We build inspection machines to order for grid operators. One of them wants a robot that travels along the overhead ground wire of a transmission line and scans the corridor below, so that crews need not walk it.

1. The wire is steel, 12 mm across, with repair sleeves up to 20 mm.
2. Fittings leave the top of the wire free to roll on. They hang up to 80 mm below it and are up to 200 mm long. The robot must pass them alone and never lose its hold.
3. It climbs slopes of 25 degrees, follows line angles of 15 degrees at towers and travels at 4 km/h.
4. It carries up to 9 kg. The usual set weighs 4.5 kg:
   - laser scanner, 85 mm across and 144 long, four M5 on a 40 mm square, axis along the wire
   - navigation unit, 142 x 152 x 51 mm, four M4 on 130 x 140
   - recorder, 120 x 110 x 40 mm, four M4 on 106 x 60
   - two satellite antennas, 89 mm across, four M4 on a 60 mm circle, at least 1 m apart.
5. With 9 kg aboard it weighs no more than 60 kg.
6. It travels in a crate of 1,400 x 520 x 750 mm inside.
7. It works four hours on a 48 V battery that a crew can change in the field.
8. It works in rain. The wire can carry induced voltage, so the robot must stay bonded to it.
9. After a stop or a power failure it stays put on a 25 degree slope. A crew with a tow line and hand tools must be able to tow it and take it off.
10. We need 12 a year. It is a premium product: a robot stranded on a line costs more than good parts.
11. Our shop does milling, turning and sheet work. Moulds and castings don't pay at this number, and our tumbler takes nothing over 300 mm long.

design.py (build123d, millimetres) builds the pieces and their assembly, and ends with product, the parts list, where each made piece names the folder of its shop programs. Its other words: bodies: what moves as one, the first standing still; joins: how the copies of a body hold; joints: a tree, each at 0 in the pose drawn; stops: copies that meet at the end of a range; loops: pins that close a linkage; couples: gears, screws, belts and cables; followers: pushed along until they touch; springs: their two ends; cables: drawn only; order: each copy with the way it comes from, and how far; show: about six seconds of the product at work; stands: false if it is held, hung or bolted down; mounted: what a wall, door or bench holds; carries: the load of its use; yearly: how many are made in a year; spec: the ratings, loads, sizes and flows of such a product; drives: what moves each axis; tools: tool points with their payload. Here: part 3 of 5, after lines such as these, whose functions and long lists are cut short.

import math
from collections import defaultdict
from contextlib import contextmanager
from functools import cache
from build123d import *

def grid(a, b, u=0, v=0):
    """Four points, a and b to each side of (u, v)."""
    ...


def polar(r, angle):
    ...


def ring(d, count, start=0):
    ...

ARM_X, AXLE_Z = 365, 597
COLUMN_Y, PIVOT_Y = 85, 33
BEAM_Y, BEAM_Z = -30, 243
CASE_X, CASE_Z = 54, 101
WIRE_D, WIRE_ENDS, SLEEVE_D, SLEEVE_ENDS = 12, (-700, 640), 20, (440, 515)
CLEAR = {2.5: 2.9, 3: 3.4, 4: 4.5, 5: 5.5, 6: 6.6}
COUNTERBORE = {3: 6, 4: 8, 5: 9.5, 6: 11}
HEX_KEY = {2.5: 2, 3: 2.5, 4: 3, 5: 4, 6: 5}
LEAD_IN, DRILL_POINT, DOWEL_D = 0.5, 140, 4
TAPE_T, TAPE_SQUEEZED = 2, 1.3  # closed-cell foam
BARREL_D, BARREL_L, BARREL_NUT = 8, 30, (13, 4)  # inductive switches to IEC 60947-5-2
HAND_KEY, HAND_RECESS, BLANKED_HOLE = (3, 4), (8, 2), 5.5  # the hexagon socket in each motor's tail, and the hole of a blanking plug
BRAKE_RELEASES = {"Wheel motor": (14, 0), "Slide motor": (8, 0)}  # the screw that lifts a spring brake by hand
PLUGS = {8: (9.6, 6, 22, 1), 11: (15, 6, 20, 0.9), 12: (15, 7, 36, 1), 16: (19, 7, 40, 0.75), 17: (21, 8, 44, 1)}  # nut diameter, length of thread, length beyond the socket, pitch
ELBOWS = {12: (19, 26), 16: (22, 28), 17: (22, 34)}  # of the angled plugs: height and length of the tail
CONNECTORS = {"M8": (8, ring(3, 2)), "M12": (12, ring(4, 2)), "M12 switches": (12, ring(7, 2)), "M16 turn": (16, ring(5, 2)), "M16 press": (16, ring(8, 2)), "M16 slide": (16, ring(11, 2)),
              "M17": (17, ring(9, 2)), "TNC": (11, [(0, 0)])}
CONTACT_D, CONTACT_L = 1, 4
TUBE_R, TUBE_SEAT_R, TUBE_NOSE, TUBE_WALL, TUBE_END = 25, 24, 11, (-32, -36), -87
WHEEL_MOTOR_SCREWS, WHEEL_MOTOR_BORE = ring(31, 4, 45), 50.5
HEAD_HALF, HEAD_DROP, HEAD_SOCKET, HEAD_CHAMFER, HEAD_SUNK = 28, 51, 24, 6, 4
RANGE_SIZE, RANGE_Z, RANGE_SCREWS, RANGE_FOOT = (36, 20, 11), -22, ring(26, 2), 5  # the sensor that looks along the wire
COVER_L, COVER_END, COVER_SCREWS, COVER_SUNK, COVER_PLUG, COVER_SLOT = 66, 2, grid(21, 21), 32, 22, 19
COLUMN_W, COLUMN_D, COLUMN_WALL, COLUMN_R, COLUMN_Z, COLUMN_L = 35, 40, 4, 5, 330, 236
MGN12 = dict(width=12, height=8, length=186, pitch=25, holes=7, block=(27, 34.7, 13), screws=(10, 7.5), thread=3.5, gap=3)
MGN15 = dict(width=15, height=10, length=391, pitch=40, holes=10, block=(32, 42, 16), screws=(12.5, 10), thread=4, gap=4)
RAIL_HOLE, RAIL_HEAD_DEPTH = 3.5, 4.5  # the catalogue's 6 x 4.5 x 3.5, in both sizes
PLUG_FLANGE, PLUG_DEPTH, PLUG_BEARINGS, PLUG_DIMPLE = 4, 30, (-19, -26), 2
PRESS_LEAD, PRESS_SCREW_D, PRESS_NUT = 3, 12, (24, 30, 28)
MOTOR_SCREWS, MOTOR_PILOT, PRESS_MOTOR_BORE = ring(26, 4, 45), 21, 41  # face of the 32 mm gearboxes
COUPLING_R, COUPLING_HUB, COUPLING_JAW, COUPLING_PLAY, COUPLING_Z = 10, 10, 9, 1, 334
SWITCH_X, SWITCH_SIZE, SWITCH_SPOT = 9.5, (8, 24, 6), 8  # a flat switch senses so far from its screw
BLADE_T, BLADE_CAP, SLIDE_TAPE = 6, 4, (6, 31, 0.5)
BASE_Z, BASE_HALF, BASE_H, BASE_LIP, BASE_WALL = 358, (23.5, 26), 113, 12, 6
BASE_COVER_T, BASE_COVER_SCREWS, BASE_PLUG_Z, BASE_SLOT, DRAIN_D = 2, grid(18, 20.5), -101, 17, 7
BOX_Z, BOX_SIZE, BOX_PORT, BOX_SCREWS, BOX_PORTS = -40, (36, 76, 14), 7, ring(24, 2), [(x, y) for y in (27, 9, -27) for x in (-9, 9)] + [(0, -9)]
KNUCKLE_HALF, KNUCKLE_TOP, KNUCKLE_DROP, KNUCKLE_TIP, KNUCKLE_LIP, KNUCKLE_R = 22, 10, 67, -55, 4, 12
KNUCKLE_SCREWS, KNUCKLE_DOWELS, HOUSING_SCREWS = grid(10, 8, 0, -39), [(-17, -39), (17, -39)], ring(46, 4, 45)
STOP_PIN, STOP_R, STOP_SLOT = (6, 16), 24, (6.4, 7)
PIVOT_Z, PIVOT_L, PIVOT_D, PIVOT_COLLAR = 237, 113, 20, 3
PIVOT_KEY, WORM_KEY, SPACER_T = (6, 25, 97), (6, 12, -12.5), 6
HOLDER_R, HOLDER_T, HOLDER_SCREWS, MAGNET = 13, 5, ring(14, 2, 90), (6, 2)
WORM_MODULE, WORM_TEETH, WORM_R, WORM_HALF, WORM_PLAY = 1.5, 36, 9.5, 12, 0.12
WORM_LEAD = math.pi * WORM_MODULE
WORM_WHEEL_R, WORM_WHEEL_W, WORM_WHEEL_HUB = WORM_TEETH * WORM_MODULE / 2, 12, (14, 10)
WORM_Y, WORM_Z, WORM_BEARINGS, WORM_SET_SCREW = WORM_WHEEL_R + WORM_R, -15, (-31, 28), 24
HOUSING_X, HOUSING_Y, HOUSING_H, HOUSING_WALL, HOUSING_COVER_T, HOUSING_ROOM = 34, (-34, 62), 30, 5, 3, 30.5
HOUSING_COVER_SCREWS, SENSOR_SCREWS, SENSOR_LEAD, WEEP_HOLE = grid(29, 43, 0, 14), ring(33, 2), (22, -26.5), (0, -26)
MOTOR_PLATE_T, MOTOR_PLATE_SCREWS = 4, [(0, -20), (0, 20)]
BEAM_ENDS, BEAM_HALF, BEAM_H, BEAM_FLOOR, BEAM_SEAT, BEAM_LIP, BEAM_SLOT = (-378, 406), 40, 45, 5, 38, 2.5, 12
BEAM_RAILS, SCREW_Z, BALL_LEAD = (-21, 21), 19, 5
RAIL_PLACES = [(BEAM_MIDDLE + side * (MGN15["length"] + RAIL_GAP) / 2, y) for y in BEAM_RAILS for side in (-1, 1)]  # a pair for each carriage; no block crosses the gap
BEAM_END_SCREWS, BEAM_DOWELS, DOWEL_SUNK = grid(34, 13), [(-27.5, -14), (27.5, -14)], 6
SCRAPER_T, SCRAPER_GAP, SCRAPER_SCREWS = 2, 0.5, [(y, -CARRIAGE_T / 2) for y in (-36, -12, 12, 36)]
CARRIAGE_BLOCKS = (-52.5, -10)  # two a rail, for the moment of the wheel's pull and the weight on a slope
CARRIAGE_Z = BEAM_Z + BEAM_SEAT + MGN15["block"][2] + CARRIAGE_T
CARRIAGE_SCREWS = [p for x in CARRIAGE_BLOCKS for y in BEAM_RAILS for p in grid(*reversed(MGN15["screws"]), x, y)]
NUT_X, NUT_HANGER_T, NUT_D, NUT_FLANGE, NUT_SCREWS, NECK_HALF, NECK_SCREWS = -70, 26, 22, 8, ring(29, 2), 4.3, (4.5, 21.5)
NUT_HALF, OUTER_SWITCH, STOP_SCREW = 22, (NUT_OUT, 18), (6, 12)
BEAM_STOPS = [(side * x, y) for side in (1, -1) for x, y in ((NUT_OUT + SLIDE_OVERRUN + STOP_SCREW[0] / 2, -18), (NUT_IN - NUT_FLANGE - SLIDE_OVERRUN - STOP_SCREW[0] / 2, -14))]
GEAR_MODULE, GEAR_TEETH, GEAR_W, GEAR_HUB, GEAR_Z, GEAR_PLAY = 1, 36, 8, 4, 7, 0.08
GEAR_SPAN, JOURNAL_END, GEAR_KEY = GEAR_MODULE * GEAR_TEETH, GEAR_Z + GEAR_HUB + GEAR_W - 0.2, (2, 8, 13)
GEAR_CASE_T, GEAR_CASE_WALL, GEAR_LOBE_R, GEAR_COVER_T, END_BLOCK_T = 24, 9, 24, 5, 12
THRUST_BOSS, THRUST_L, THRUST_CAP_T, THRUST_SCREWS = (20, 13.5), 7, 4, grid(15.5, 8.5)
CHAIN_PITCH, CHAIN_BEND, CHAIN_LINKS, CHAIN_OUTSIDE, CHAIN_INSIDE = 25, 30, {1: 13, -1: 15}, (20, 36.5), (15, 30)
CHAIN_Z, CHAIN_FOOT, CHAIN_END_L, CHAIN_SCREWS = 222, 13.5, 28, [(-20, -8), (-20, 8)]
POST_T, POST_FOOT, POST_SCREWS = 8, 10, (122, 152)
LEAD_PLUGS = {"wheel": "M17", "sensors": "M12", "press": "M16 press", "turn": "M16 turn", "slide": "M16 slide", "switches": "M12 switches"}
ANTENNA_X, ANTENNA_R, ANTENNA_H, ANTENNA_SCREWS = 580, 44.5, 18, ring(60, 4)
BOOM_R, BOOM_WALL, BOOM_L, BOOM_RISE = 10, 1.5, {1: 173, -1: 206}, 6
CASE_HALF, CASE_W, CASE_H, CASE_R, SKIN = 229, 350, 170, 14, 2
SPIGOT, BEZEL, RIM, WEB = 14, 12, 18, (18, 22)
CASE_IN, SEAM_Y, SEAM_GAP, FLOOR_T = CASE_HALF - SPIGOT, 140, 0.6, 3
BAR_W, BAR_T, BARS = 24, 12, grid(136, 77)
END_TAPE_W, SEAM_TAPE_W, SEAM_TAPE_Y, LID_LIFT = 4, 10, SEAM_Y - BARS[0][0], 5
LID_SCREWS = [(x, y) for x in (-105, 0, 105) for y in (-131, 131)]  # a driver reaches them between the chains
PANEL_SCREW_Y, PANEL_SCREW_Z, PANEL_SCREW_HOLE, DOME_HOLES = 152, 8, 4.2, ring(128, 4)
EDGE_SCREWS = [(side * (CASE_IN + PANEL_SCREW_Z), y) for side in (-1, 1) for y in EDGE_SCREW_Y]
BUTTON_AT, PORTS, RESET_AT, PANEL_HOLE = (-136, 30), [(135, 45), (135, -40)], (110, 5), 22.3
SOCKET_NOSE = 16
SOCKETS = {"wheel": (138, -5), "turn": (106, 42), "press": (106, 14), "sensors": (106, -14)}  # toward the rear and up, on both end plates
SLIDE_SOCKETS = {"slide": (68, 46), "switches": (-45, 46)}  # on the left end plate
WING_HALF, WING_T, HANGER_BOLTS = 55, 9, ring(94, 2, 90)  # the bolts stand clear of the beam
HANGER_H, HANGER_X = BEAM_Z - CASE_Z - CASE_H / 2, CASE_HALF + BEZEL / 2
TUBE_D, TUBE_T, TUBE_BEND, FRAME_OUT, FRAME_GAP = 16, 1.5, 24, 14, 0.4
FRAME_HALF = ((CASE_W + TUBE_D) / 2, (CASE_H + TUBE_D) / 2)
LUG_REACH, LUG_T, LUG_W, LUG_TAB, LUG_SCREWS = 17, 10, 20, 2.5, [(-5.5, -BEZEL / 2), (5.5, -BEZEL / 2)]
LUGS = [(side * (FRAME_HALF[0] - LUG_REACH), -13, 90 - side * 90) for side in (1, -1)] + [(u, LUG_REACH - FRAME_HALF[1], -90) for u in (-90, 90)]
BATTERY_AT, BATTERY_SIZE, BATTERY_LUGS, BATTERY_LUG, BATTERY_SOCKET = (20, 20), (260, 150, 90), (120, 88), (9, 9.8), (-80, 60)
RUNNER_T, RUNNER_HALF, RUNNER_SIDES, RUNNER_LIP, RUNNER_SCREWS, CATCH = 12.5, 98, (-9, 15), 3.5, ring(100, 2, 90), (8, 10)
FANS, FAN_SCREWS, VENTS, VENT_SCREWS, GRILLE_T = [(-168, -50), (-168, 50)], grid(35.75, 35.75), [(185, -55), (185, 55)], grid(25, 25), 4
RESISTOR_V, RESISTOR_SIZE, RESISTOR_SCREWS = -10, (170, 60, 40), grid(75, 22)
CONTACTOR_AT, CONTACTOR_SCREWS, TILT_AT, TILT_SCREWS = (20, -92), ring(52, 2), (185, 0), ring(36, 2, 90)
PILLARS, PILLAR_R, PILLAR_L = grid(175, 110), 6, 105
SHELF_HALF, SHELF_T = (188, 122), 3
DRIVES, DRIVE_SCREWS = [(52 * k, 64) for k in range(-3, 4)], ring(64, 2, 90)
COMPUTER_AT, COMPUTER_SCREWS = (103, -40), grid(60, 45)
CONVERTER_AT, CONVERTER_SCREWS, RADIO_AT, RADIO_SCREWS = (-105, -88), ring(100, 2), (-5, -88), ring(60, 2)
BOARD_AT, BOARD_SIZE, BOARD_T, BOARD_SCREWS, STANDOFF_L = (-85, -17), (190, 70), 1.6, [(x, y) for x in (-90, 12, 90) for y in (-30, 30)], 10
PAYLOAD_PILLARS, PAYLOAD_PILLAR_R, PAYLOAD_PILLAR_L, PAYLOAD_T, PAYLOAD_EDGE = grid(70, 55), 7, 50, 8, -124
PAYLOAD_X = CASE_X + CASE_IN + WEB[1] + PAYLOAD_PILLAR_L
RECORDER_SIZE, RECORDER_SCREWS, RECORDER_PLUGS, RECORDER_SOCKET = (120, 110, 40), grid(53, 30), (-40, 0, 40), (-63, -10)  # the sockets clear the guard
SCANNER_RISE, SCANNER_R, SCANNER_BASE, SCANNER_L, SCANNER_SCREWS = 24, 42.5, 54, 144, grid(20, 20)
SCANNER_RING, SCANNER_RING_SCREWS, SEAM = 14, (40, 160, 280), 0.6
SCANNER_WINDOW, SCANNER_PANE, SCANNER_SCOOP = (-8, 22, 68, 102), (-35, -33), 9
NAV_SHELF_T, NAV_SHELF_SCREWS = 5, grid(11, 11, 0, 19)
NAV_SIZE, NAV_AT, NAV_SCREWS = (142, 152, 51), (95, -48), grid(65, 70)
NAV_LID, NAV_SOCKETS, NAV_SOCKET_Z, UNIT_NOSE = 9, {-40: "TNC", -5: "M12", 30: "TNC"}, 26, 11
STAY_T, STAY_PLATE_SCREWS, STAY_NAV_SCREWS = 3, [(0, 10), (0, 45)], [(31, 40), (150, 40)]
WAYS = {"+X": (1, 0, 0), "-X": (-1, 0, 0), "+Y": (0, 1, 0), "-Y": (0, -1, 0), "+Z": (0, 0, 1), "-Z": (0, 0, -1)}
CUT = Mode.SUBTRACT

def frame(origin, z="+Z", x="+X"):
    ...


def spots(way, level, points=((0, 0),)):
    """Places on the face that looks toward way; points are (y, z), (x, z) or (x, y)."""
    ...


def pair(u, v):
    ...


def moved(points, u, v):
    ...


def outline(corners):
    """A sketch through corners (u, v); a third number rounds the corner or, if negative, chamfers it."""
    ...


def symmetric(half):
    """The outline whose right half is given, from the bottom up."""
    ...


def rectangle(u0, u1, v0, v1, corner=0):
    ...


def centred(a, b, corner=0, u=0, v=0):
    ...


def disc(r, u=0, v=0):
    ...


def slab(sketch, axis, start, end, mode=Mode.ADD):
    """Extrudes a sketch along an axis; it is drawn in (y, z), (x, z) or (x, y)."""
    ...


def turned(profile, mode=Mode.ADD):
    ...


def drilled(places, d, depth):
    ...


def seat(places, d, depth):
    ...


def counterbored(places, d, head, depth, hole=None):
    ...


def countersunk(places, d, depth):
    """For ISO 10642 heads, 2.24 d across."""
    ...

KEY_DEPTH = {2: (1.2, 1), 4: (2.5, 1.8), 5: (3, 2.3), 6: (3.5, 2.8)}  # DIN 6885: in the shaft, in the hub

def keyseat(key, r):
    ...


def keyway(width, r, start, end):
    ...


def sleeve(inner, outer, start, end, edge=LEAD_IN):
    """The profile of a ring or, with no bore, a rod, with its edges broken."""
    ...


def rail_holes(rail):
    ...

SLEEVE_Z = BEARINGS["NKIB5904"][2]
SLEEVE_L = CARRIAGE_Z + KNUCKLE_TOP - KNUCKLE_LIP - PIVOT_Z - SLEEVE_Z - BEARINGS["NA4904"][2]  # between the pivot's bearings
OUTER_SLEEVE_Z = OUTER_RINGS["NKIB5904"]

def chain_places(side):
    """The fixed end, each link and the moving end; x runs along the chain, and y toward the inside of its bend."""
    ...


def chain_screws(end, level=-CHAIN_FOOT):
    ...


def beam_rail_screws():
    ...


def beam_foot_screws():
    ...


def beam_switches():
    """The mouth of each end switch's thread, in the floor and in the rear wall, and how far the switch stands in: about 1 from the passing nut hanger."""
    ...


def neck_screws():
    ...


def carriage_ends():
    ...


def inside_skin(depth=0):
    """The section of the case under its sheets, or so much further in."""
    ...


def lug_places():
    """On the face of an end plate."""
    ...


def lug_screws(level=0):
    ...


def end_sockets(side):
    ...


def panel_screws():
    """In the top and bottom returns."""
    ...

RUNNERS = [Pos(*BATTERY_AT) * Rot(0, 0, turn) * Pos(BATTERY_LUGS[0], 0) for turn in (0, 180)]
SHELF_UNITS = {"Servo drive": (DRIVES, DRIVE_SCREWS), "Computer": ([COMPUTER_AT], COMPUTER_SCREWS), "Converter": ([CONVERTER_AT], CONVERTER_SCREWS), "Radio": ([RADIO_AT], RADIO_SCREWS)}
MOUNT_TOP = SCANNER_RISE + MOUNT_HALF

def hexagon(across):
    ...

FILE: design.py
@cache
def make_slide_tape():
    width, length, t = SLIDE_TAPE
    with BuildPart() as tape:
        slab(centred(width / 2, length / 2), "Z", 0, t)
    return tape.part


@cache
def make_earthing_brush():
    """A threaded holder with a sprung carbon plunger."""
    with BuildPart() as brush:
        turned([(0, -12.5), (1.25, -12.5), (1.25, -8), (2, -8), (2, 0), (3.2, 0), (3.2, 1.2, -0.4), (0, 1.2)])
        slab(hexagon(2), "Z", -0.6, 1.2, CUT)
    return brush.part


def sectors(inner, outer, turns, start, end):
    for turn in turns:
        slab(Face(Wire([Edge.make_three_point_arc(*(polar(outer, turn + a) for a in (-22.5, 0, 22.5))), Edge.make_line(polar(outer, turn + 22.5), polar(inner, turn + 22.5)),
                        Edge.make_line(polar(inner, turn + 22.5), polar(inner, turn - 22.5)), Edge.make_line(polar(inner, turn - 22.5), polar(outer, turn - 22.5))])), "Z", start, end)


@cache
def make_coupling_hub():
    with BuildPart() as hub:
        turned(sleeve(4, COUPLING_R, 0, COUPLING_HUB, 0))
        sectors(5.5, COUPLING_R, (0, 180), COUPLING_HUB, COUPLING_HUB + COUPLING_JAW)
        drilled(spots("+X", COUPLING_R, [(0, COUPLING_HUB / 2)]), 4, COUPLING_R)
    return hub.part


@cache
def make_coupling_spider():
    with BuildPart() as spider:
        slab(disc(4.9), "Z", 0, COUPLING_JAW + COUPLING_PLAY)
        sectors(4, COUPLING_R, range(45, 360, 90), 0, COUPLING_JAW)
    return spider.part


@cache
def make_worm_wheel():
    """Its teeth are throated, so that they wrap the worm and touch it along a line."""
    half, rim, throat, worm = WORM_WHEEL_W / 2, WORM_WHEEL_R + 1.25 * WORM_MODULE, WORM_R - WORM_MODULE, Axis((WORM_Y, 0, 0), (0, 1, 0))
    width = lambda depth: WORM_LEAD / 4 + WORM_PLAY - depth * math.tan(math.radians(20)) + 0.1 * depth**2
    flank = [(WORM_WHEEL_R - depth, width(depth)) for depth in (1.25 * WORM_MODULE, 0, -1.25 * WORM_MODULE)]
    section = outline(flank + [(r, -v) for r, v in reversed(flank)])
    gap = Solid.revolve(section.rotate(worm, -50), 100, worm).rotate(Axis.X, -math.degrees(math.atan(WORM_MODULE / 2 / throat)))
    with BuildPart() as wheel:
        turned([(PIVOT_D / 2, -half, -LEAD_IN), (rim, -half, -1), (rim, half, -1), (WORM_WHEEL_HUB[0], half), (*WORM_WHEEL_HUB, -LEAD_IN), (PIVOT_D / 2, WORM_WHEEL_HUB[1], -LEAD_IN)])
        add(Solid.make_torus(WORM_Y, throat), mode=CUT)
        add([gap.rotate(Axis.Z, (k + 0.5) * 360 / WORM_TEETH) for k in range(WORM_TEETH)], mode=CUT)
        keyway(WORM_KEY[0], PIVOT_D / 2, -half, WORM_WHEEL_HUB[1])
    return wheel.part


@cache
def make_end_tape():
    with BuildPart() as tape:
        slab(inside_skin(TAPE_SQUEEZED - TAPE_T), "Z", 0, END_TAPE_W)
        slab(inside_skin(TAPE_SQUEEZED), "Z", 0, END_TAPE_W, CUT)
    return tape.part


@cache
def make_seam_tape():
    with BuildPart() as tape:
        slab(centred(CASE_IN, SEAM_TAPE_W / 2), "Z", 0, TAPE_T)
    return tape.part


@cache
def make_filter_mat():
    with BuildPart() as mat:
        slab(centred(26, 26, -8), "Z", 0, 5)
    return mat.part


@cache
def make_blanking_plug():
    with BuildPart() as plug:
        turned([(0, -SKIN - 2), (2.2, -SKIN - 2), (3.2, -SKIN - 0.3), (2.85, -SKIN), (2.85, 0), (3.4, 0), (3.4, 0.8, 0.5), (0, 0.8)])
    return plug.part


@cache
def make_shoulder_screw():
    d, length = CATCH
    with BuildPart() as screw:
        turned([(0, -11), (3, -11, -0.7), (3, 0), (d / 2, 0), (d / 2, length), (6.5, length), (6.5, length + 5.5, -0.5), (0, length + 5.5)])
        slab(hexagon(4), "Z", length + 2.2, length + 5.5, CUT)
    return screw.part


@cache
def make_thumb_screw():
    with BuildPart() as screw:
        turned([(0, -20), (3, -20, -0.7), (3, 0), (6, 0), (6, 10), (12, 10, -0.5), (12, 15, -0.5), (0, 15)])
    return screw.part


@cache
def make_grille(size, pitch, hole):
    """A finger guard for a fan's hole pattern."""
    with BuildPart() as grille:
        with BuildSketch():
            RectangleRounded(size, size, 4)
            for y in range(4 - size // 2, size // 2 - 3, 4):
                with Locations((0, y)):
                    Rectangle(round(2 * math.sqrt((size / 2 - 2) ** 2 - y * y)), 2.8, mode=CUT)
        extrude(amount=GRILLE_T)
        drilled(spots("+Z", GRILLE_T, grid(pitch, pitch)), hole, GRILLE_T)
    return grille.part


@cache
def make_gland(d):
    across, height = {12: (15, 22), 16: (19, 25)}[d]
    with BuildPart() as gland:
        turned([(d / 2 - 2, -8), (d / 2, -8), (d / 2, 5.5), (across / 2 + 0.8, 5.5), (across / 2 + 0.8, height - 5), (d / 2, height), (d / 2 - 2, height)])
        slab(hexagon(across), "Z", 0, 3.5)
        drilled(spots("+Z", 3.5), d - 4, 3.5)
    return gland.part

# Pilot, thread, and (diameter, end) of gearbox, motor, brake and encoder
GEARMOTORS = {"Wheel motor": (22, 4, [(42, 52), (50, 112), (48, 140)]), "Press motor": (MOTOR_PILOT, 3, [(32, 36), (40, 76)]),
              "Turn motor": (16, 3, [(32, 43), (30, 78), (28, 90)]), "Slide motor": (16, 3, [(32, 36), (31, 96), (30, 116), (28, 128)])}
# Kind and mouth of the socket for power and feedback; x is the way in which an angled plug's lead leaves
MOTOR_SOCKETS = {"Wheel motor": (LEAD_PLUGS["wheel"], frame((0, -38, -TUBE_WALL[1] - COLUMN_Y - HEAD_HALF - COVER_PLUG), "-Y")),
                 "Press motor": (LEAD_PLUGS["press"], frame((0, 34, BASE_Z + BASE_PLUG_Z + BASE_WALL - COLUMN_Z), "+Y")),
                 "Turn motor": (LEAD_PLUGS["turn"], frame((-26, 0, -81), "-X", "-Y")), "Slide motor": (LEAD_PLUGS["slide"], frame((0, -26, -119), "-Y"))}


def socket_nose(kind, mouth, length):
    """A threaded nose with the holes for its plug's pins."""
    d, pins = CONNECTORS[kind]
    extrude(mouth * disc(d / 2), -length)
    drilled([mouth * s for s in spots("+Z", 0, pins)], CONTACT_D + 0.1, CONTACT_L + 0.5)


def motor_screws(name):
    return WHEEL_MOTOR_SCREWS if name == "Wheel motor" else MOTOR_SCREWS


@cache
def make_gearmotor(name):
    """A key in its tail lifts the brake or, where there is none, turns the rotor."""
    pilot, thread, stages = GEARMOTORS[name]
    tail = frame((*BRAKE_RELEASES.get(name, (0, 0)), -stages[-1][1]), "-Z")
    with BuildPart() as case:
        slab(disc(pilot / 2), "Z", 0, 2)
        for (d, end), (_, start) in zip(stages, [(0, 0), *stages]):
            slab(disc(d / 2), "Z", -end, -start)
        socket_nose(*MOTOR_SOCKETS[name], 20)
        drilled([tail], *HAND_RECESS)
        extrude(tail * hexagon(HAND_KEY[0]), -HAND_RECESS[1] - HAND_KEY[1], mode=CUT)
        drilled(spots("+Z", 2), {"Wheel motor": 12, "Turn motor": 6}.get(name, 8) + 0.06, 14)
        drilled(spots("+Z", 0, motor_screws(name)), thread, 8)
    return case.part


@cache
def make_motor_shaft(name):
    with BuildPart() as shaft:
        if name == "Wheel motor":
            slab(disc(6), "Z", -12, 23)
            slab(rectangle(0, 7.5, -2, 2), "Z", 8, 20)
        elif name == "Slide motor":
            slab(disc(4), "Z", -12, 0)
            slab(disc(5.5), "Z", 2.1, GEAR_Z)
            gear_journal()
            slab(centred(1, GEAR_KEY[1] / 2, 1, 0, GEAR_KEY[2]), "X", 2.8, 4.8)
        else:
            r = 4 if name == "Press motor" else 3
            slab(disc(r), "Z", -12, 20)
            slab(rectangle(r - 0.5, r, -r, r), "Z", 6, 20, CUT)
    return shaft.part


def gear_journal():
    slab(disc(4), "Z", 0, JOURNAL_END)
    drilled(spots("+Z", JOURNAL_END), 4, 10)


@cache
def make_ball_screw():
    length = BEAM_ENDS[1] - BEAM_ENDS[0]
    with BuildPart() as screw:
        slab(disc(6), "Z", -length, -THRUST_L)
        slab(disc(4), "Z", -length - 9, 0)
        turned(sleeve(3.8, 4, -length - 7.9, -length - 7, 0), CUT)
        gear_journal()
        keyseat(GEAR_KEY, 4)
    return screw.part


@cache
def make_ball_nut():
    with BuildPart() as nut:
        slab(disc(18.5), "Z", -NUT_FLANGE, 0)
        slab(centred(20, 12), "Z", -NUT_FLANGE, 0, Mode.INTERSECT)
        slab(disc(NUT_D / 2), "Z", 0, 32)
        drilled(spots("+Z", 32), 12.06, 40)
        drilled(spots("+Z", 0, NUT_SCREWS), CLEAR[4], NUT_FLANGE)
    return nut.part


PRESS_SCREW_Z = COUPLING_Z + COUPLING_HUB + COUPLING_JAW + COUPLING_PLAY
PRESS_SCREW_L = COLUMN_Z + COLUMN_L - PRESS_SCREW_Z
PRESS_THREAD = (COUPLING_HUB, PRESS_SCREW_L + PLUG_BEARINGS[1])


@cache
def make_press_screw():
    with BuildPart() as screw:
        slab(disc(4), "Z", 0, PRESS_SCREW_L)
        slab(disc(PRESS_SCREW_D / 2), "Z", *PRESS_THREAD)
        slab(rectangle(-4, 4, 3.5, 4), "Z", 0, COUPLING_HUB - 1, CUT)
    return screw.part


@cache
def make_press_nut():
    w, d, h = PRESS_NUT
    with BuildPart() as nut:
        slab(centred(w / 2, d / 2, -1), "Z", -h / 2, h / 2)
        drilled(spots("+Z", h / 2), PRESS_SCREW_D + 0.06, h)
        drilled(spots("+Y", d / 2, ring(16, 2, 90)) + spots("-Y", -d / 2, ring(16, 2, 90)), 4, 8)
    return nut.part


def rail_section(rail, play=0):
    w, h = rail["width"] / 2 + play, rail["height"]
    return symmetric([(w, 0), (w, h - 4), (w - 1, h - 3), (w, h - 2), (w, h + play)])


@cache
def make_rail(size):
    rail = {12: MGN12, 15: MGN15}[size]
    with BuildPart() as part:
        slab(rail_section(rail), "Y", -rail["length"] / 2, rail["length"] / 2)
        counterbored(spots("+Z", rail["height"], [(0, s) for s in rail_holes(rail)]), 3, RAIL_HEAD_DEPTH, rail["height"], RAIL_HOLE)
    return part.part


@cache
def make_rail_block(size):
    rail = {12: MGN12, 15: MGN15}[size]
    w, length, h = rail["block"]
    with BuildPart() as block:
        slab(rectangle(-w / 2, w / 2, rail["gap"], h, -0.5), "Y", -length / 2, length / 2)
        slab(rail_section(rail, 0.02), "Y", -length / 2, length / 2, CUT)
        drilled(spots("+Z", h, grid(*rail["screws"])), 3, rail["thread"])
    return block.part


@cache
def make_proximity_switch():
    w, length, h = SWITCH_SIZE
    with BuildPart() as switch:
        slab(centred(w / 2, length / 2, 1), "Z", 0, h)
        counterbored(spots("+Z", h), 3, 3.2, h)
    return switch.part


@cache
def make_barrel_switch():
    """It senses through its end, at z = 0."""
    with BuildPart() as switch:
        turned(sleeve(0, BARREL_D / 2, -BARREL_L, 0, 0.3))
    return switch.part


@cache
def make_range_sensor():
    """It looks along z; its lead leaves along x."""
    length, w, h = RANGE_SIZE
    with BuildPart() as sensor:
        slab(centred(length / 2, w / 2, 2), "Z", 0, h)
        seat(spots("+Z", h), 15, 1)
        counterbored(spots("+Z", h, RANGE_SCREWS), 3, h - RANGE_FOOT, h)
    return sensor.part


@cache
def make_angle_sensor():
    with BuildPart() as sensor:
        slab(disc(19), "Z", 0, 1.6)
        slab(centred(2.5, 2.5), "Z", 1.6, 3)
        for at in SENSOR_SCREWS:
            slab(disc(2.4, *at), "Z", 1.6, 4)
        drilled(spots("+Z", 4, SENSOR_SCREWS), 3, 4)
    return sensor.part


BOX_MOUTHS = spots("+Z", BOX_SIZE[2] + BOX_PORT, BOX_PORTS)


@cache
def make_distribution_box():
    w, length, h = BOX_SIZE
    with BuildPart() as box:
        slab(centred(w / 2, length / 2, 3), "Z", 0, h)
        for mouth in BOX_MOUTHS:
            socket_nose("M8", mouth, BOX_PORT)
        counterbored(spots("+Z", h, BOX_SCREWS), 3, h - 8, h)
    return box.part


@cache
def make_plug(kind, angled=False):
    """A round plug with its coupling nut; the socket's mouth is at z = 0."""
    d, pins = CONNECTORS[kind]
    nut, thread, length, _ = PLUGS[d]
    r, top = nut / 2, ELBOWS[d][0] if angled else length
    with BuildPart() as plug:
        turned([(d / 2, -thread), (r, -thread, -0.4), (r, thread / 2), (r - 1, thread / 2), (r - 1, top, 2), (0, top), (0, 0), (d / 2, 0)])
        for at in pins:
            slab(disc(CONTACT_D / 2, *at), "Z", -CONTACT_L, 0)
        if angled:
            slab(disc(r - 1.5, 0, top - r), "X", 0, ELBOWS[d][1])
    return plug.part


@cache
def make_panel_socket(kind):
    with BuildPart() as socket:
        slab(hexagon(19), "Z", 0, 4)
        slab(disc(8), "Z", -8, 0)
        socket_nose(kind, Pos(0, 0, SOCKET_NOSE), SOCKET_NOSE - 4)
    return socket.part


def chain_plates(section, outer, pins):
    """The two side plates; an inner one carries the pins, and an outer one has their holes."""
    low, high = CHAIN_INSIDE[1] / 2, CHAIN_OUTSIDE[1] / 2
    for side in (1, -1):
        slab(section, "Z", *sorted(side * z for z in ((low + 1.7, high) if outer else (low, low + 1.55))))
        for x in pins:
            slab(disc(2.1 if outer else 2, x), "Z", *sorted((side * (low + 1.55), side * high)), CUT if outer else Mode.ADD)


@cache
def make_chain_link(outer):
    """The crossbar on the inside of the bend unclips at one end and swings open, so that the leads are laid in with their plugs on."""
    r, half = CHAIN_OUTSIDE[0] / 2, CHAIN_INSIDE[1] / 2
    reach = half + 1.7 * outer
    with BuildPart() as link:
        for side in (1, -1):
            slab(rectangle(8, CHAIN_PITCH - 8, *sorted((side * CHAIN_INSIDE[0] / 2, side * r))), "Z", -reach, reach)
        slab(rectangle(0, CHAIN_PITCH, 0, r), "Z", half - 0.3, half, CUT)  # the parting at its clip
        slab(rectangle(0, CHAIN_PITCH, 0, r - 0.8), "Z", -half, 1 - half, CUT)  # its hinge
        chain_plates(rectangle(-r, CHAIN_PITCH + r, -r, r, r), outer, (0, CHAIN_PITCH))
    return link.part


@cache
def make_chain_end():
    """Its comb, which grips the leads, is left out."""
    r, half = CHAIN_OUTSIDE[0] / 2, CHAIN_OUTSIDE[1] / 2
    with BuildPart() as end:
        slab(rectangle(-CHAIN_END_L, -r - 1.5, -CHAIN_FOOT, -CHAIN_INSIDE[0] / 2), "Z", -half, half)
        chain_plates(outline([(-CHAIN_END_L, -r), (r, -r, r), (r, r, r), (-CHAIN_END_L, r, 3)]), True, (0,))
        countersunk(chain_screws(Pos(), -CHAIN_INSIDE[0] / 2), 3, CHAIN_FOOT)
    return end.part


@cache
def make_tube_plug():
    with BuildPart() as plug:
        turned([(6.5, -10), (BOOM_R - BOOM_WALL + 0.02, -10, -LEAD_IN), (BOOM_R - BOOM_WALL + 0.02, 0), (BOOM_R, 0), (BOOM_R, 2, 1), (0, 2), (0, 0), (6.5, 0)])
    return plug.part


@cache
def make_panel_switch():
    """For a 22.3 hole to IEC 60947-5-1."""
    with BuildPart() as switch:
        turned([(0, -36), (9, -36), (9, -16), (11, -16), (11, 0), (13, 0), (13, 4), (10, 4), (10, 9), (12, 9), (12, 17, 4), (0, 17)])
    return switch.part


@cache
def make_port(r, length):
    """A socket, vent or aerial on an M16 x 1.5 thread."""
    with BuildPart() as port:
        slab(hexagon(19), "Z", 0, 4)
        turned([(0, -8), (8, -8), (8, 16), (r, 16.5), (r, length, 2), (0, length)])
    return port.part


@cache
def make_reset_button():
    with BuildPart() as button:
        turned([(0, -26), (6.5, -26), (6.5, -12), (8, -12), (8, 0), (9.5, 0), (9.5, 3, -1), (6, 3), (6, 4, 0.5), (0, 4)])
    return button.part


BATTERY_MOUTH = frame((BATTERY_SOCKET[0], BATTERY_SIZE[1] / 2 + 12, BATTERY_SOCKET[1]), "+Y", "-X")


@cache
def make_battery():
    """Two forks in front slide under shoulder screws; two lugs, the handle and the socket are at the rear."""
    (length, w, h), (x, y), (half, t) = BATTERY_SIZE, BATTERY_LUGS, BATTERY_LUG
    with BuildPart() as battery:
        for u in (-x, x):
            slab(centred(half, y + half, 2, u), "Z", 0, t)
            slab(centred(CATCH[0] / 2 + 0.2, half, CATCH[0] / 2 + 0.2, u, CATCH[0] / 2 - y - half), "Z", 0, t, CUT)
        slab(centred(length / 2, w / 2, 6), "Z", 0, h)
        slab(rectangle(-55, 55, 0, w / 2 + 36, 12), "Z", 30, 44)
        slab(rectangle(-45, 45, w / 2, w / 2 + 26, 4), "Z", 30, 44, CUT)
        socket_nose("M17", BATTERY_MOUTH, 12)
        drilled(spots("+Z", t, pair(x, y)), CLEAR[6], t)
    return battery.part


@cache
def make_brake_resistor():
    """It hangs by its base at z = 0, with its fins upright."""
    length, w, h = RESISTOR_SIZE
    with BuildPart() as resistor:
        slab(centred(length / 2, w / 2, 2), "Z", -h / 2, 0)
        for k in range(-7, 8):
            slab(centred(1.5, w / 2, 0, 11 * k), "Z", -h, -h / 2)
        drilled(spots("+Z", 0, RESISTOR_SCREWS), 4, 9)
    return resistor.part


@cache
def make_fan():
    with BuildPart() as fan:
        slab(centred(40, 40, 4), "Z", 0, 25)
        slab(disc(38), "Z", 0, 25, CUT)
        slab(disc(16), "Z", 2, 24)
        with Locations((0, 0, 11)), PolarLocations(25.5, 7):
            Box(22, 16, 1.5, rotation=(35, 0, 0))
        for turn in (0, 45, 90, 135):
            slab(centred(39, 1.5).rotate(Axis.Z, turn), "Z", 21, 24)
        drilled(spots("+Z", 25, FAN_SCREWS), 4.4, 25)
    return fan.part


UNITS = {"Servo drive": ((46, 72), (46, 54, 26), DRIVE_SCREWS), "Computer": ((130, 110), (110, 110, 40), COMPUTER_SCREWS), "Converter": ((110, 50), (90, 50, 25), CONVERTER_SCREWS),
         "Radio": ((70, 50), (50, 50, 20), RADIO_SCREWS), "Contactor": ((60, 36), (40, 36, 56), CONTACTOR_SCREWS), "Tilt sensor": ((30, 46), (30, 26, 18), TILT_SCREWS)}  # foot, body, screws


@cache
def make_unit(name):
    """A cased unit on a screwed foot, with its two rows of plugs on top."""
    foot, (length, w, h), screws = UNITS[name]
    with BuildPart() as unit:
        slab(centred(foot[0] / 2, foot[1] / 2, 2), "Z", 0, 3)
        slab(centred(length / 2, w / 2, 2), "Z", 3, h)
        for side in (-1, 1):
            slab(centred(length / 2 - 6, 3.5, 0, 0, side * (w / 2 - 6)), "Z", h, h + 5)
        drilled(spots("+Z", 3, screws), CLEAR[3], 3)
    return unit.part


RECORDER_MOUTHS = [frame((u, *RECORDER_SOCKET), "-Y", "+Z") for u in RECORDER_PLUGS]


@cache
def make_recorder():
    length, w, h = RECORDER_SIZE
    with BuildPart() as recorder:
        slab(centred(length / 2, w / 2, 5), "Z", -h, 0)
        for mouth in RECORDER_MOUTHS:
            socket_nose("M12", mouth, 10)
        drilled(spots("+Z", 0, RECORDER_SCREWS), 4, 10)
    return recorder.part


@cache
def make_scanner_base():
    """Its foot ring is held by three sunk screws."""
    heads = [Rot(0, 0, turn) * frame((SCANNER_R, 0, SCANNER_RING / 2), "+X", "+Y") for turn in SCANNER_RING_SCREWS]
    with BuildPart() as base:
        turned([(0, 0), (SCANNER_R, 0), (SCANNER_R, SCANNER_RING), (SCANNER_R - SEAM, SCANNER_RING), (SCANNER_R - SEAM, SCANNER_BASE - 1), (20.03, SCANNER_BASE - 1), (20.03, SCANNER_BASE - 20), (0, SCANNER_BASE - 20)])
        turned(sleeve(SCANNER_R - 2 * SEAM, SCANNER_R, SCANNER_RING, SCANNER_RING + SEAM, 0), CUT)
        drilled(heads, COUNTERBORE[3], 1)
        for head in heads:
            extrude(head * hexagon(HEX_KEY[3]), -3, mode=CUT)
        drilled(spots("-Z", 0, SCANNER_SCREWS), 5, 10)
    return base.part


def scanner_window(more=0):
    u0, u1, v0, v1 = SCANNER_WINDOW
    return rectangle(u0 - more, u1 + more, v0 - more, v1 + more, 4 + 1.5 * more)


@cache
def make_scanner_head():
    """The window lies on the floor of a scoop, and a round cover closes the end."""
    with BuildPart() as head:
        turned([(0, SCANNER_BASE - 20), (20, SCANNER_BASE - 20), (20, SCANNER_BASE), (SCANNER_R, SCANNER_BASE), (SCANNER_R, SCANNER_L - 7, 3), (SCANNER_R - 7, SCANNER_L, 3), (0, SCANNER_L)])
        turned(sleeve(SCANNER_R - 10, SCANNER_R - 10 + SEAM, SCANNER_L - SEAM, SCANNER_L, 0), CUT)
        loft([Plane.YZ.offset(SCANNER_PANE[0]) * scanner_window(1), Plane.YZ.offset(-SCANNER_R - 0.5) * scanner_window(SCANNER_SCOOP)], ruled=True, mode=CUT)
        slab(scanner_window(), "X", *SCANNER_PANE, CUT)
    return head.part


@cache
def make_scanner_window():
    with BuildPart() as window:
        slab(scanner_window(), "X", *SCANNER_PANE)
    return window.part


NAV_MOUTHS = [(kind, frame((NAV_SIZE[0] / 2 + UNIT_NOSE, y, NAV_SOCKET_Z), "+X", "+Y")) for y, kind in NAV_SOCKETS.items()]
ANTENNA_MOUTH = frame((0, 0, -UNIT_NOSE), "-Z")


def stay_threads():
    return [(u - PAYLOAD_T / 2 - NAV_AT[0], v - NAV_SHELF_T) for u, v in STAY_NAV_SCREWS]


@cache
def make_navigation_unit():
    length, w, h = NAV_SIZE
    with BuildPart() as unit:
        slab(centred(length / 2, w / 2, 1), "Z", 0, h - NAV_LID - SEAM)
        slab(centred(length / 2 - SEAM, w / 2 - SEAM, 1), "Z", h - NAV_LID - SEAM, h - NAV_LID)  # the seam under its lid
        slab(centred(length / 2, w / 2, 1), "Z", h - NAV_LID, h)
        for x, y in NAV_SCREWS:
            slab(centred(6.5, 6.5, 0, x, y), "Z", 6, h - 24, CUT)
        for kind, mouth in NAV_MOUTHS:
            socket_nose(kind, mouth, UNIT_NOSE)
        drilled(spots("+Z", h, NAV_SCREWS), CLEAR[4], h)
        drilled(spots("-Y", -w / 2, stay_threads()), 3, 8)
    return unit.part


@cache
def make_antenna():
    with BuildPart() as antenna:
        turned([(0, 0), (ANTENNA_R, 0), (ANTENNA_R, ANTENNA_H - 3, 5), (20, ANTENNA_H, 60), (0, ANTENNA_H)])
        socket_nose("TNC", ANTENNA_MOUTH, UNIT_NOSE)
        drilled(spots("-Z", 0, ANTENNA_SCREWS), 4, 8)
    return antenna.part


@cache
def make_ground_wire():
    with BuildPart() as wire:
        slab(disc(WIRE_D / 2), "X", *WIRE_ENDS)
        slab(disc(SLEEVE_D / 2), "X", *SLEEVE_ENDS)
    return wire.part


# ---------------------------------------------------------------- where each copy goes, in the order of assembly

places, bodies, joins, order, named = defaultdict(list), {"wire": []}, [], [], {}
benches = [order]
SIDES = {"right": 1, "left": -1}


def copies(piece, where, body):
    names = []
    for place in [where] if isinstance(where, Location) else where:
        places[piece].append(place)
        names.append(f"{piece}-{len(places[piece])}")
        bodies.setdefault(body, []).append(names[-1])
    return names


def heading(place, sign=1):
    return [round(sign * v, 4) + 0 for v in Plane(place).z_dir]


def put(names, way, travel, **how):
    benches[-1].append({"put": names, "from": list(WAYS[way]) if isinstance(way, str) else way, "travel": travel, **how})
    return names


def fit(piece, where, body, way=1, travel=60, **how):
    """Puts copies in from a named side or, with 1 or -1, along their own axes."""
    where, steps = [where] if isinstance(where, Location) else where, defaultdict(list)
    names = copies(piece, where, body)
    for name, place in zip(names, where):
        steps[WAYS[way] if isinstance(way, str) else tuple(heading(place, way))].append(name)
    for side, together in steps.items():
        put(together, list(side), travel, **how)
    return names


@contextmanager
def group(name, way, travel):
    """What is built aside, and then put in as one."""
    benches.append([])
    yield
    steps = benches.pop()
    benches[-1].append({"group": name, "steps": steps})
    put(["@" + name], way, travel)


def screws(kind, d, length, at, where, body):
    # Every screw without a lock nut goes in with medium threadlocker, which is not listed as a join
    return fit(f"{kind} screw M{d}x{length}", [at * s for s in where], body, travel=length + 15)


def bearing(number, place, housing, shaft, way=1, travel=40):
    rings = copies(f"Bearing {number} outer", place, housing) + copies(f"Bearing {number} inner", place, shaft)
    return put(rings, way if isinstance(way, str) else heading(place, way), travel)


def gearmotor(name, place, body, output, travel=60, turn=0):
    return put(copies(name, place, body) + copies(name + " shaft", place * Rot(0, 0, turn), output), heading(place, -1), travel)


def join(how, first, *others):
    joins.extend([first[0], name, how] for other in others for name in other)


def plug(kind, mouth, body, angled=False):
    """Screws a plug onto a socket, and gives the place where its lead leaves, with z along the lead."""
    d, _ = CONNECTORS[kind]
    fit(f"{'Angled plug' if angled else 'Plug'} {kind}", mouth, body, travel=15)
    return mouth * (frame((ELBOWS[d][1], 0, ELBOWS[d][0] - PLUGS[d][0] / 2), "+X", "+Y") if angled else Pos(0, 0, PLUGS[d][2]))


def motor_plug(name, place, body, angled=False, turn=0):
    kind, mouth = MOTOR_SOCKETS[name]
    return plug(kind, place * mouth * Rot(0, 0, turn), body, angled)


CASE = Pos(CASE_X, BEAM_Y, CASE_Z)
END = {side: CASE * frame((side * CASE_IN, 0, 0), *ways) for side, ways in ((1, ("+X", "+Y")), (-1, ("-X", "-Y")))}
FLOOR = CASE * Pos(0, 0, SKIN - CASE_H / 2 - FLOOR_T)
BATTERY = FLOOR * Pos(*BATTERY_AT, FLOOR_T + RUNNER_T)
SHELF = FLOOR * Pos(0, 0, FLOOR_T + PILLAR_L)
LID = CASE * Pos(0, 0, CASE_H / 2 - SKIN)
BEAM = Pos(0, BEAM_Y, BEAM_Z)
BEAM_END = {1: BEAM * frame((BEAM_ENDS[1], 0, SCREW_Z), "+X", "+Y"), -1: BEAM * frame((BEAM_ENDS[0], 0, SCREW_Z), "-X", "-Y")}
PAYLOAD = frame((PAYLOAD_X, BEAM_Y, CASE_Z), "+X", "+Y")
MOUNT = PAYLOAD * Pos(0, SCANNER_RISE, PAYLOAD_T)
NAV_SHELF = Pos(PAYLOAD_X + PAYLOAD_T, BEAM_Y, CASE_Z + MOUNT_TOP)
BOOM_Z = BEAM_Z + SCREW_Z + BOOM_RISE
CARRIAGE = {side: Pos(side * ARM_X, BEAM_Y, CARRIAGE_Z) * Rot(0, 0, 90 - 90 * side) for side in (1, -1)}
HOUSING_Z = CARRIAGE_Z - KNUCKLE_DROP


def plug_into_case(name, leads):
    side = SIDES[name]
    for lead in leads:
        named[name, lead, "case"] = plug(LEAD_PLUGS[lead], END[side] * Pos(*end_sockets(side)[lead], WEB[1] + SOCKET_NOSE), "chassis")


def build_case(body="chassis"):
    bars = [CASE * Pos(0, y, z) * Rot(0, 180 * (z < 0), 180 * (y < 0)) for y, z in BARS]
    join("glue", fit("Left end plate", END[-1], body), fit("End tape", END[-1], body, -1))
    for bar in bars:
        join("glue", fit("Case bar", bar, body, "+X"), fit("Seam tape", bar * Pos(0, SEAM_TAPE_Y, BAR_T / 2 - TAPE_SQUEEZED), body, travel=20))
    with group("right end", "+X", 60):
        join("glue", fit("Right end plate", END[1], body), fit("End tape", END[1], body, -1))
        fit("Payload pillar", [END[1] * s for s in spots("+Z", WEB[1], PAYLOAD_PILLARS)], body)
        screws("Cap", 5, 12, END[1], spots("-Z", WEB[0], PAYLOAD_PILLARS), body)
    for side, switch, ports in ((1, "Stop button", ("Radio aerial", "Cable gland M16")), (-1, "Main switch", ("Breather vent", "Charging socket"))):
        screws("Cap", 5, 30, END[side], spots("+Z", SPIGOT + BEZEL - 5.2, BARS), body)
        fit(switch, END[side] * Pos(*BUTTON_AT, WEB[1]), body)
        fit("Switch nut", END[side] * Pos(*BUTTON_AT, WEB[0] - 4), body, -1, 40)
        for port, at in zip(ports, PORTS):
            fit(port, END[side] * Pos(*at, WEB[1]), body)
        for lead, at in end_sockets(side).items():
            fit(f"Panel socket {LEAD_PLUGS[lead]}", END[side] * Pos(*at, WEB[1]), body)
    fit("Reset button", END[-1] * Pos(*RESET_AT, WEB[1]), body)
    fit("Brake resistor", END[-1] * Pos(0, RESISTOR_V, WEB[0]), body, -1)
    fit("Sealing screw", [END[-1] * s for s in spots("+Z", WEB[1], moved(RESISTOR_SCREWS, 0, RESISTOR_V))], body, travel=25)
    with group("floor", "-Z", 200):
        join("glue", fit("Floor", FLOOR, body), fit("Filter mat", [FLOOR * s for s in spots("+Z", FLOOR_T, VENTS)], body))
        fit("Vent grille", [FLOOR * s for s in spots("-Z", 0, VENTS)], body, travel=20)
        screws("Button", 3, 8, FLOOR, spots("-Z", -GRILLE_T, [p for at in VENTS for p in moved(VENT_SCREWS, *at)]), body)
        fit("Battery runner", [FLOOR * runner * Pos(0, 0, FLOOR_T) for runner in RUNNERS], body)
        screws("Button", 5, 12, FLOOR, [runner * s for runner in RUNNERS for s in spots("-Z", 0, RUNNER_SCREWS)], body)
        fit("Shoulder screw", [BATTERY * s for s in spots("+Z", 0, pair(BATTERY_LUGS[0], -BATTERY_LUGS[1]))], body, travel=30)
        fit("Fan", [FLOOR * s for s in spots("+Z", FLOOR_T, FANS)], body, travel=100)
        fit("Fan grille", [FLOOR * s for s in spots("-Z", 0, FANS)], body, travel=20)
        bolts = [p for at in FANS for p in moved(FAN_SCREWS, *at)]
        screws("Button", 4, 40, FLOOR, spots("-Z", -GRILLE_T, bolts), body)
        fit("Lock nut M4", [FLOOR * s for s in spots("+Z", FLOOR_T + 25, bolts)], body, travel=20)
        for unit, at in (("Contactor", CONTACTOR_AT), ("Tilt sensor", TILT_AT)):
            fit(unit, FLOOR * Pos(*at, FLOOR_T), body, travel=100)
            screws("Cap", 3, 6, FLOOR, spots("+Z", FLOOR_T + 3, moved(UNITS[unit][2], *at)), body)
        fit("Shelf pillar", [FLOOR * s for s in spots("+Z", FLOOR_T, PILLARS)], body, travel=100)
        screws("Button", 4, 10, FLOOR, spots("-Z", 0, PILLARS), body)
        with group("shelf", "+Z", 60):
            shelf = fit("Shelf", SHELF, body)
            join("press", shelf, fit("Standoff", [SHELF * s for s in spots("+Z", 0, moved(BOARD_SCREWS, *BOARD_AT))], body, -1))  # self-clinching
            fit("Power board", SHELF * Pos(*BOARD_AT, STANDOFF_L), body)
            screws("Cap", 3, 6, SHELF, spots("+Z", STANDOFF_L + BOARD_T, moved(BOARD_SCREWS, *BOARD_AT)), body)
            for unit, (units, holes) in SHELF_UNITS.items():
                fit(unit, [SHELF * s for s in spots("+Z", SHELF_T, units)], body)
                screws("Cap", 3, 6, SHELF, spots("+Z", SHELF_T + 3, [p for at in units for p in moved(holes, *at)]), body)
        screws("Button", 4, 10, SHELF, spots("+Z", SHELF_T, PILLARS), body)
    screws("Button", 4, 10, FLOOR, spots("-Z", 0, LID_SCREWS), body)
    screws("Button", 3, 8, FLOOR, spots("-Z", 0, EDGE_SCREWS), body)
    fit("Battery", BATTERY, body, "+Y", 300)
    fit("Thumb screw", [BATTERY * s for s in spots("+Z", BATTERY_LUG[1], pair(*BATTERY_LUGS))], body, travel=25)
    named["battery"] = plug("M17", BATTERY * BATTERY_MOUTH, body, True)
    for turn, way in ((0, "-Y"), (180, "+Y")):
        panel = CASE * Rot(0, 0, turn) * Pos(0, -CASE_W / 2, 0)
        join("snap", fit("Side panel", panel, body, way), fit("Blanking plug", [panel * s for s in spots("-Y", 0, DOME_HOLES)], body, travel=20))
        screws("Button", 3, 8, panel, panel_screws(), body)
    for name, side in SIDES.items():
        face = END[side] * Pos(0, 0, SPIGOT + BEZEL)
        with group(f"{name} guard", heading(face), 100):  # TIG welded
            hoop = fit("Guard frame", face * Pos(0, 0, FRAME_OUT), body)
            lugs = fit("Guard lug", [face * lug for lug in lug_places()], body, -1)
            handles = fit("Handle", [face * frame((u, 0, FRAME_OUT), "-X", "+Z") for u in (-FRAME_HALF[0], FRAME_HALF[0])], body, "+X" if side > 0 else "-X")
            join("weld", hoop, lugs, handles)
        screws("Cap", 5, 20, face, spots("+Z", LUG_T, [lug[:2] for lug in LUGS]), body)
        screws("Button", 3, 8, face, [lug * s for lug in lug_places() for s in lug_screws(LUG_TAB)], body)
        plug_into_case(name, SOCKETS)

def build_slide(body="chassis"):
    feet = {name: CASE * Pos(side * HANGER_X, 0, CASE_H / 2) for name, side in SIDES.items()}
    with group("beam", "+Z", 40):
        fit("Beam", BEAM, body)
        for mouth, reach in beam_switches():
            fit("Barrel switch", BEAM * mouth * frame((0, 0, -reach), "-Z"), body, -1, 30)
            fit("Barrel nut", BEAM * mouth, body, travel=40)
        for end in BEAM_END.values():
            join("press", ["Beam-1"], fit("Dowel 4x12", [end * s for s in spots("+Z", -DOWEL_SUNK, BEAM_DOWELS)], body, travel=20))
        fit("Beam rail", [BEAM * frame((x, y, BEAM_SEAT), "+Z", "+Y") for x, y in RAIL_PLACES], body)
        screws("Cap", 3, 10, BEAM, spots("+Z", BEAM_SEAT + MGN15["height"] - RAIL_HEAD_DEPTH, beam_rail_screws()), body)
        for name, foot in feet.items():
            fit(f"{name.title()} hanger", foot, body, -1)
        screws("Countersunk", 5, 16, BEAM, spots("+Z", BEAM_FLOOR, beam_foot_screws()), body)
    for foot in feet.values():
        screws("Cap", 6, 20, foot, spots("+Z", WING_T, HANGER_BOLTS), body)
    with group("ball screw", "+X", 850):
        unit, nuts = copies("Ball screw", BEAM_END[-1], "slide screw"), {side: CARRIAGE[side] * frame((NUT_X, 0, BEAM_Z + SCREW_Z - CARRIAGE_Z), "+X", "+Y") for side in (1, -1)}
        put(unit + [n for name, side in SIDES.items() for n in copies("Ball nut", nuts[side], f"{name} carriage")], "+Z", 60)
        for name, side in SIDES.items():
            fit("Nut hanger", nuts[side], f"{name} carriage", travel=140)
            screws("Cap", 4, 16, nuts[side], spots("-Z", -NUT_FLANGE, NUT_SCREWS), f"{name} carriage")
    stops = screws("Cap", *STOP_SCREW, BEAM, spots("-Z", 0, BEAM_STOPS), body)
    named["right", "stops"], named["left", "stops"] = stops[:2], stops[2:]
    for name, side in SIDES.items():
        for x in CARRIAGE_BLOCKS:
            blocks = [CARRIAGE[side] * frame((x, y, BEAM_Z + BEAM_SEAT - CARRIAGE_Z), "+Z", "+Y") for y in BEAM_RAILS]
            fit("Beam rail block", blocks, f"{name} carriage", "+X" if side > 0 else "-X", 130)
    motor = BEAM_END[-1] * Pos(0, -GEAR_SPAN)
    with group("gear case", "-X", 200):
        fit("Gear case", BEAM_END[-1], body)
        for z in (0, -THRUST_L):  # face to face, preloaded by the cap
            bearing("708", BEAM_END[-1] * Pos(0, 0, z), body, "slide screw", -1)
        fit("Thrust cap", BEAM_END[-1] * Pos(0, 0, -THRUST_L - THRUST_CAP_T), body, -1, 20)
        screws("Cap", 3, 10, BEAM_END[-1], spots("-Z", -THRUST_L - THRUST_CAP_T, THRUST_SCREWS), body)
        gearmotor("Slide motor", motor, body, "slide motor", turn=180 / GEAR_TEETH)
        screws("Cap", 3, 12, motor, spots("+Z", GEAR_CASE_WALL - 3.2, MOTOR_SCREWS), body)
    named["slide"] = motor_plug("Slide motor", motor, body)
    plug_into_case("left", SLIDE_SOCKETS)
    put(copies("Key 2x8", BEAM_END[-1] * Pos(4 - KEY_DEPTH[2][0], 0, GEAR_KEY[2]), "slide screw"), "-Y", 5)
    for shaft, at in (("slide screw", BEAM_END[-1]), ("slide motor", motor * Rot(0, 0, 180 / GEAR_TEETH))):
        fit("Slide gear", at * Pos(0, 0, GEAR_Z), shaft)
        fit("Gear washer", at * Pos(0, 0, GEAR_Z + GEAR_HUB + GEAR_W), shaft)
        screws("Button", 4, 8, at, spots("+Z", GEAR_Z + GEAR_HUB + GEAR_W + 1), shaft)
    fit("Gear cover", BEAM_END[-1] * Pos(0, 0, GEAR_CASE_T), body)
    screws("Cap", 5, 40, BEAM_END[-1], spots("+Z", GEAR_CASE_T + GEAR_COVER_T, BEAM_END_SCREWS), body)
    bearing("608", BEAM_END[1], body, "slide screw")
    fit("Shaft clip 8", BEAM_END[1] * Pos(0, 0, 7), "slide screw", travel=20)
    fit("End block", BEAM_END[1], body)
    screws("Cap", 5, 20, BEAM_END[1], spots("+Z", END_BLOCK_T - 5.2, BEAM_END_SCREWS), body)


def build_carriage(name, side):
    body, arm, worm = f"{name} carriage", f"{name} arm", f"{name} worm"
    fit("Carriage", CARRIAGE[side], body)
    screws("Cap", 3, 8, CARRIAGE[side], spots("+Z", -4.5, CARRIAGE_SCREWS), body)
    screws("Cap", 4, 12, CARRIAGE[side], spots("+Z", -4.2, neck_screws()), body)
    for end in carriage_ends():
        fit("Scraper", CARRIAGE[side] * end, body, "+Z")
        screws("Button", 3, 6, CARRIAGE[side] * end, spots("+Z", SCRAPER_T, SCRAPER_SCREWS), body)
    knuckle, housing, shaft = (Pos(side * ARM_X, PIVOT_Y, z) for z in (CARRIAGE_Z, HOUSING_Z, PIVOT_Z))
    axis = housing * frame((0, WORM_Y, WORM_Z), "+X", "-Y")
    motor = housing * frame((HOUSING_X + MOTOR_PLATE_T, WORM_Y, WORM_Z), "-X", "-Z")
    with group(f"{name} pivot", "+Y", 150):
        block = fit("Knuckle", knuckle, body)
        named[name, "stop pin"] = fit("Stop pin", knuckle * Pos(0, -STOP_R, KNUCKLE_TOP - STOP_PIN[1] / 2 - 0.5), body)
        join("press", block, named[name, "stop pin"], fit("Pivot seal", knuckle * Pos(0, 0, KNUCKLE_TOP - KNUCKLE_LIP), body))
        bearing("NA4904", shaft * Pos(0, 0, SLEEVE_Z + SLEEVE_L), body, arm, -1, 90)
        fit("Outer sleeve", shaft * Pos(0, 0, OUTER_SLEEVE_Z), body, -1, 90)
        fit("Pivot sleeve", shaft * Pos(0, 0, SLEEVE_Z), arm, -1, 90)
        bearing("NKIB5904", shaft, body, arm, -1)
        fit("Worm housing", housing, body, -1)
        screws("Countersunk", 4, 12, housing, spots("-Z", -HOUSING_WALL, HOUSING_SCREWS), body)
        bearing("708", axis * Pos(0, 0, WORM_BEARINGS[0]), body, worm, travel=80)
        with group(f"{name} pivot shaft", "-Z", 160):
            fit("Pivot shaft", shaft, arm)
            fit("Key 6x12", shaft * Pos(PIVOT_D / 2 - KEY_DEPTH[6][0], 0, WORM_KEY[2]), arm, "+X", 20)
            fit("Worm wheel", housing * Pos(0, 0, WORM_Z), arm, -1)
            holder = housing * Pos(0, 0, WORM_Z - WORM_WHEEL_W / 2 - HOLDER_T)
            join("glue", fit("Magnet holder", holder, arm, -1), fit("Sensor magnet", holder, arm, -1))
            screws("Countersunk", 3, 10, holder, spots("-Z", 0, HOLDER_SCREWS), arm)
        fit("Worm", axis, worm, travel=80, lead=WORM_LEAD, at=list(axis.position))
        bearing("71901", axis * Pos(0, 0, WORM_BEARINGS[1]), body, worm)
        with group(f"{name} turn motor", "+X", 60):
            fit("Motor plate", motor, body)
            gearmotor("Turn motor", motor, body, worm)
            screws("Countersunk", 3, 10, motor, spots("+Z", MOTOR_PLATE_T, MOTOR_SCREWS), body)
        screws("Cap", 4, 10, motor, spots("-Z", 0, MOTOR_PLATE_SCREWS), body)
        screws("Set", 3, 4, axis, spots("+Y", 6.5, [(0, WORM_SET_SCREW)]), worm)
        fit("Cable bush", housing * Pos(-HOUSING_X, *SENSOR_LEAD), body, -1, 20)
        cover = housing * Pos(0, 0, -HOUSING_H - HOUSING_COVER_T)
        with group(f"{name} worm cover", "-Z", 40):
            fit("Worm cover", cover, body)
            fit("Angle sensor", cover * Pos(0, 0, HOUSING_COVER_T), body)
            screws("Button", 3, 6, cover, spots("-Z", 0, SENSOR_SCREWS), body)
        screws("Button", 3, 8, cover, spots("-Z", 0, HOUSING_COVER_SCREWS), body)
    join("press", block, fit("Dowel 4x16", [knuckle * s for s in spots("+Z", KNUCKLE_TOP - 16, KNUCKLE_DOWELS)], body, travel=30))
    screws("Cap", 5, 12, knuckle, spots("+Z", KNUCKLE_TOP - 5.2, KNUCKLE_SCREWS), body)
    named[name, "turn"] = motor_plug("Turn motor", motor, body, True)
    fit("Pivot spacer", knuckle * Pos(0, 0, KNUCKLE_TOP - KNUCKLE_LIP), arm)
    fit("Key 6x25", shaft * Pos(PIVOT_D / 2 - KEY_DEPTH[6][0], 0, PIVOT_KEY[2]), arm, "+X", 30)


def chain_body(name, k):
    """Of the fixed end, each link and the moving end."""
    return "chassis" if k == 0 else f"{name} carriage" if k > CHAIN_LINKS[SIDES[name]] else f"{name} link {k}"


def build_chain(name, side):
    post, links = frame((CASE_X + side * HANGER_X - POST_T / 2, BEAM_Y, CASE_Z + CASE_H / 2), "+X", "+Y"), chain_places(side)
    fit("Chain post", post, "chassis", "+Z")
    screws("Cap", 4, 20, post, spots("+Y", POST_FOOT, [(u, POST_T / 2) for u in POST_SCREWS]), "chassis")
    kind = lambda k: "Chain end" if k in (0, len(links) - 1) else "Chain inner link" if k % 2 else "Chain outer link"
    put([copy for k, link in enumerate(links) for copy in copies(kind(k), link, chain_body(name, k))], "+Z", 60)
    for k in (0, len(links) - 1):
        screws("Countersunk", 3, 12, Pos(), chain_screws(links[k], -CHAIN_INSIDE[0] / 2), chain_body(name, k))
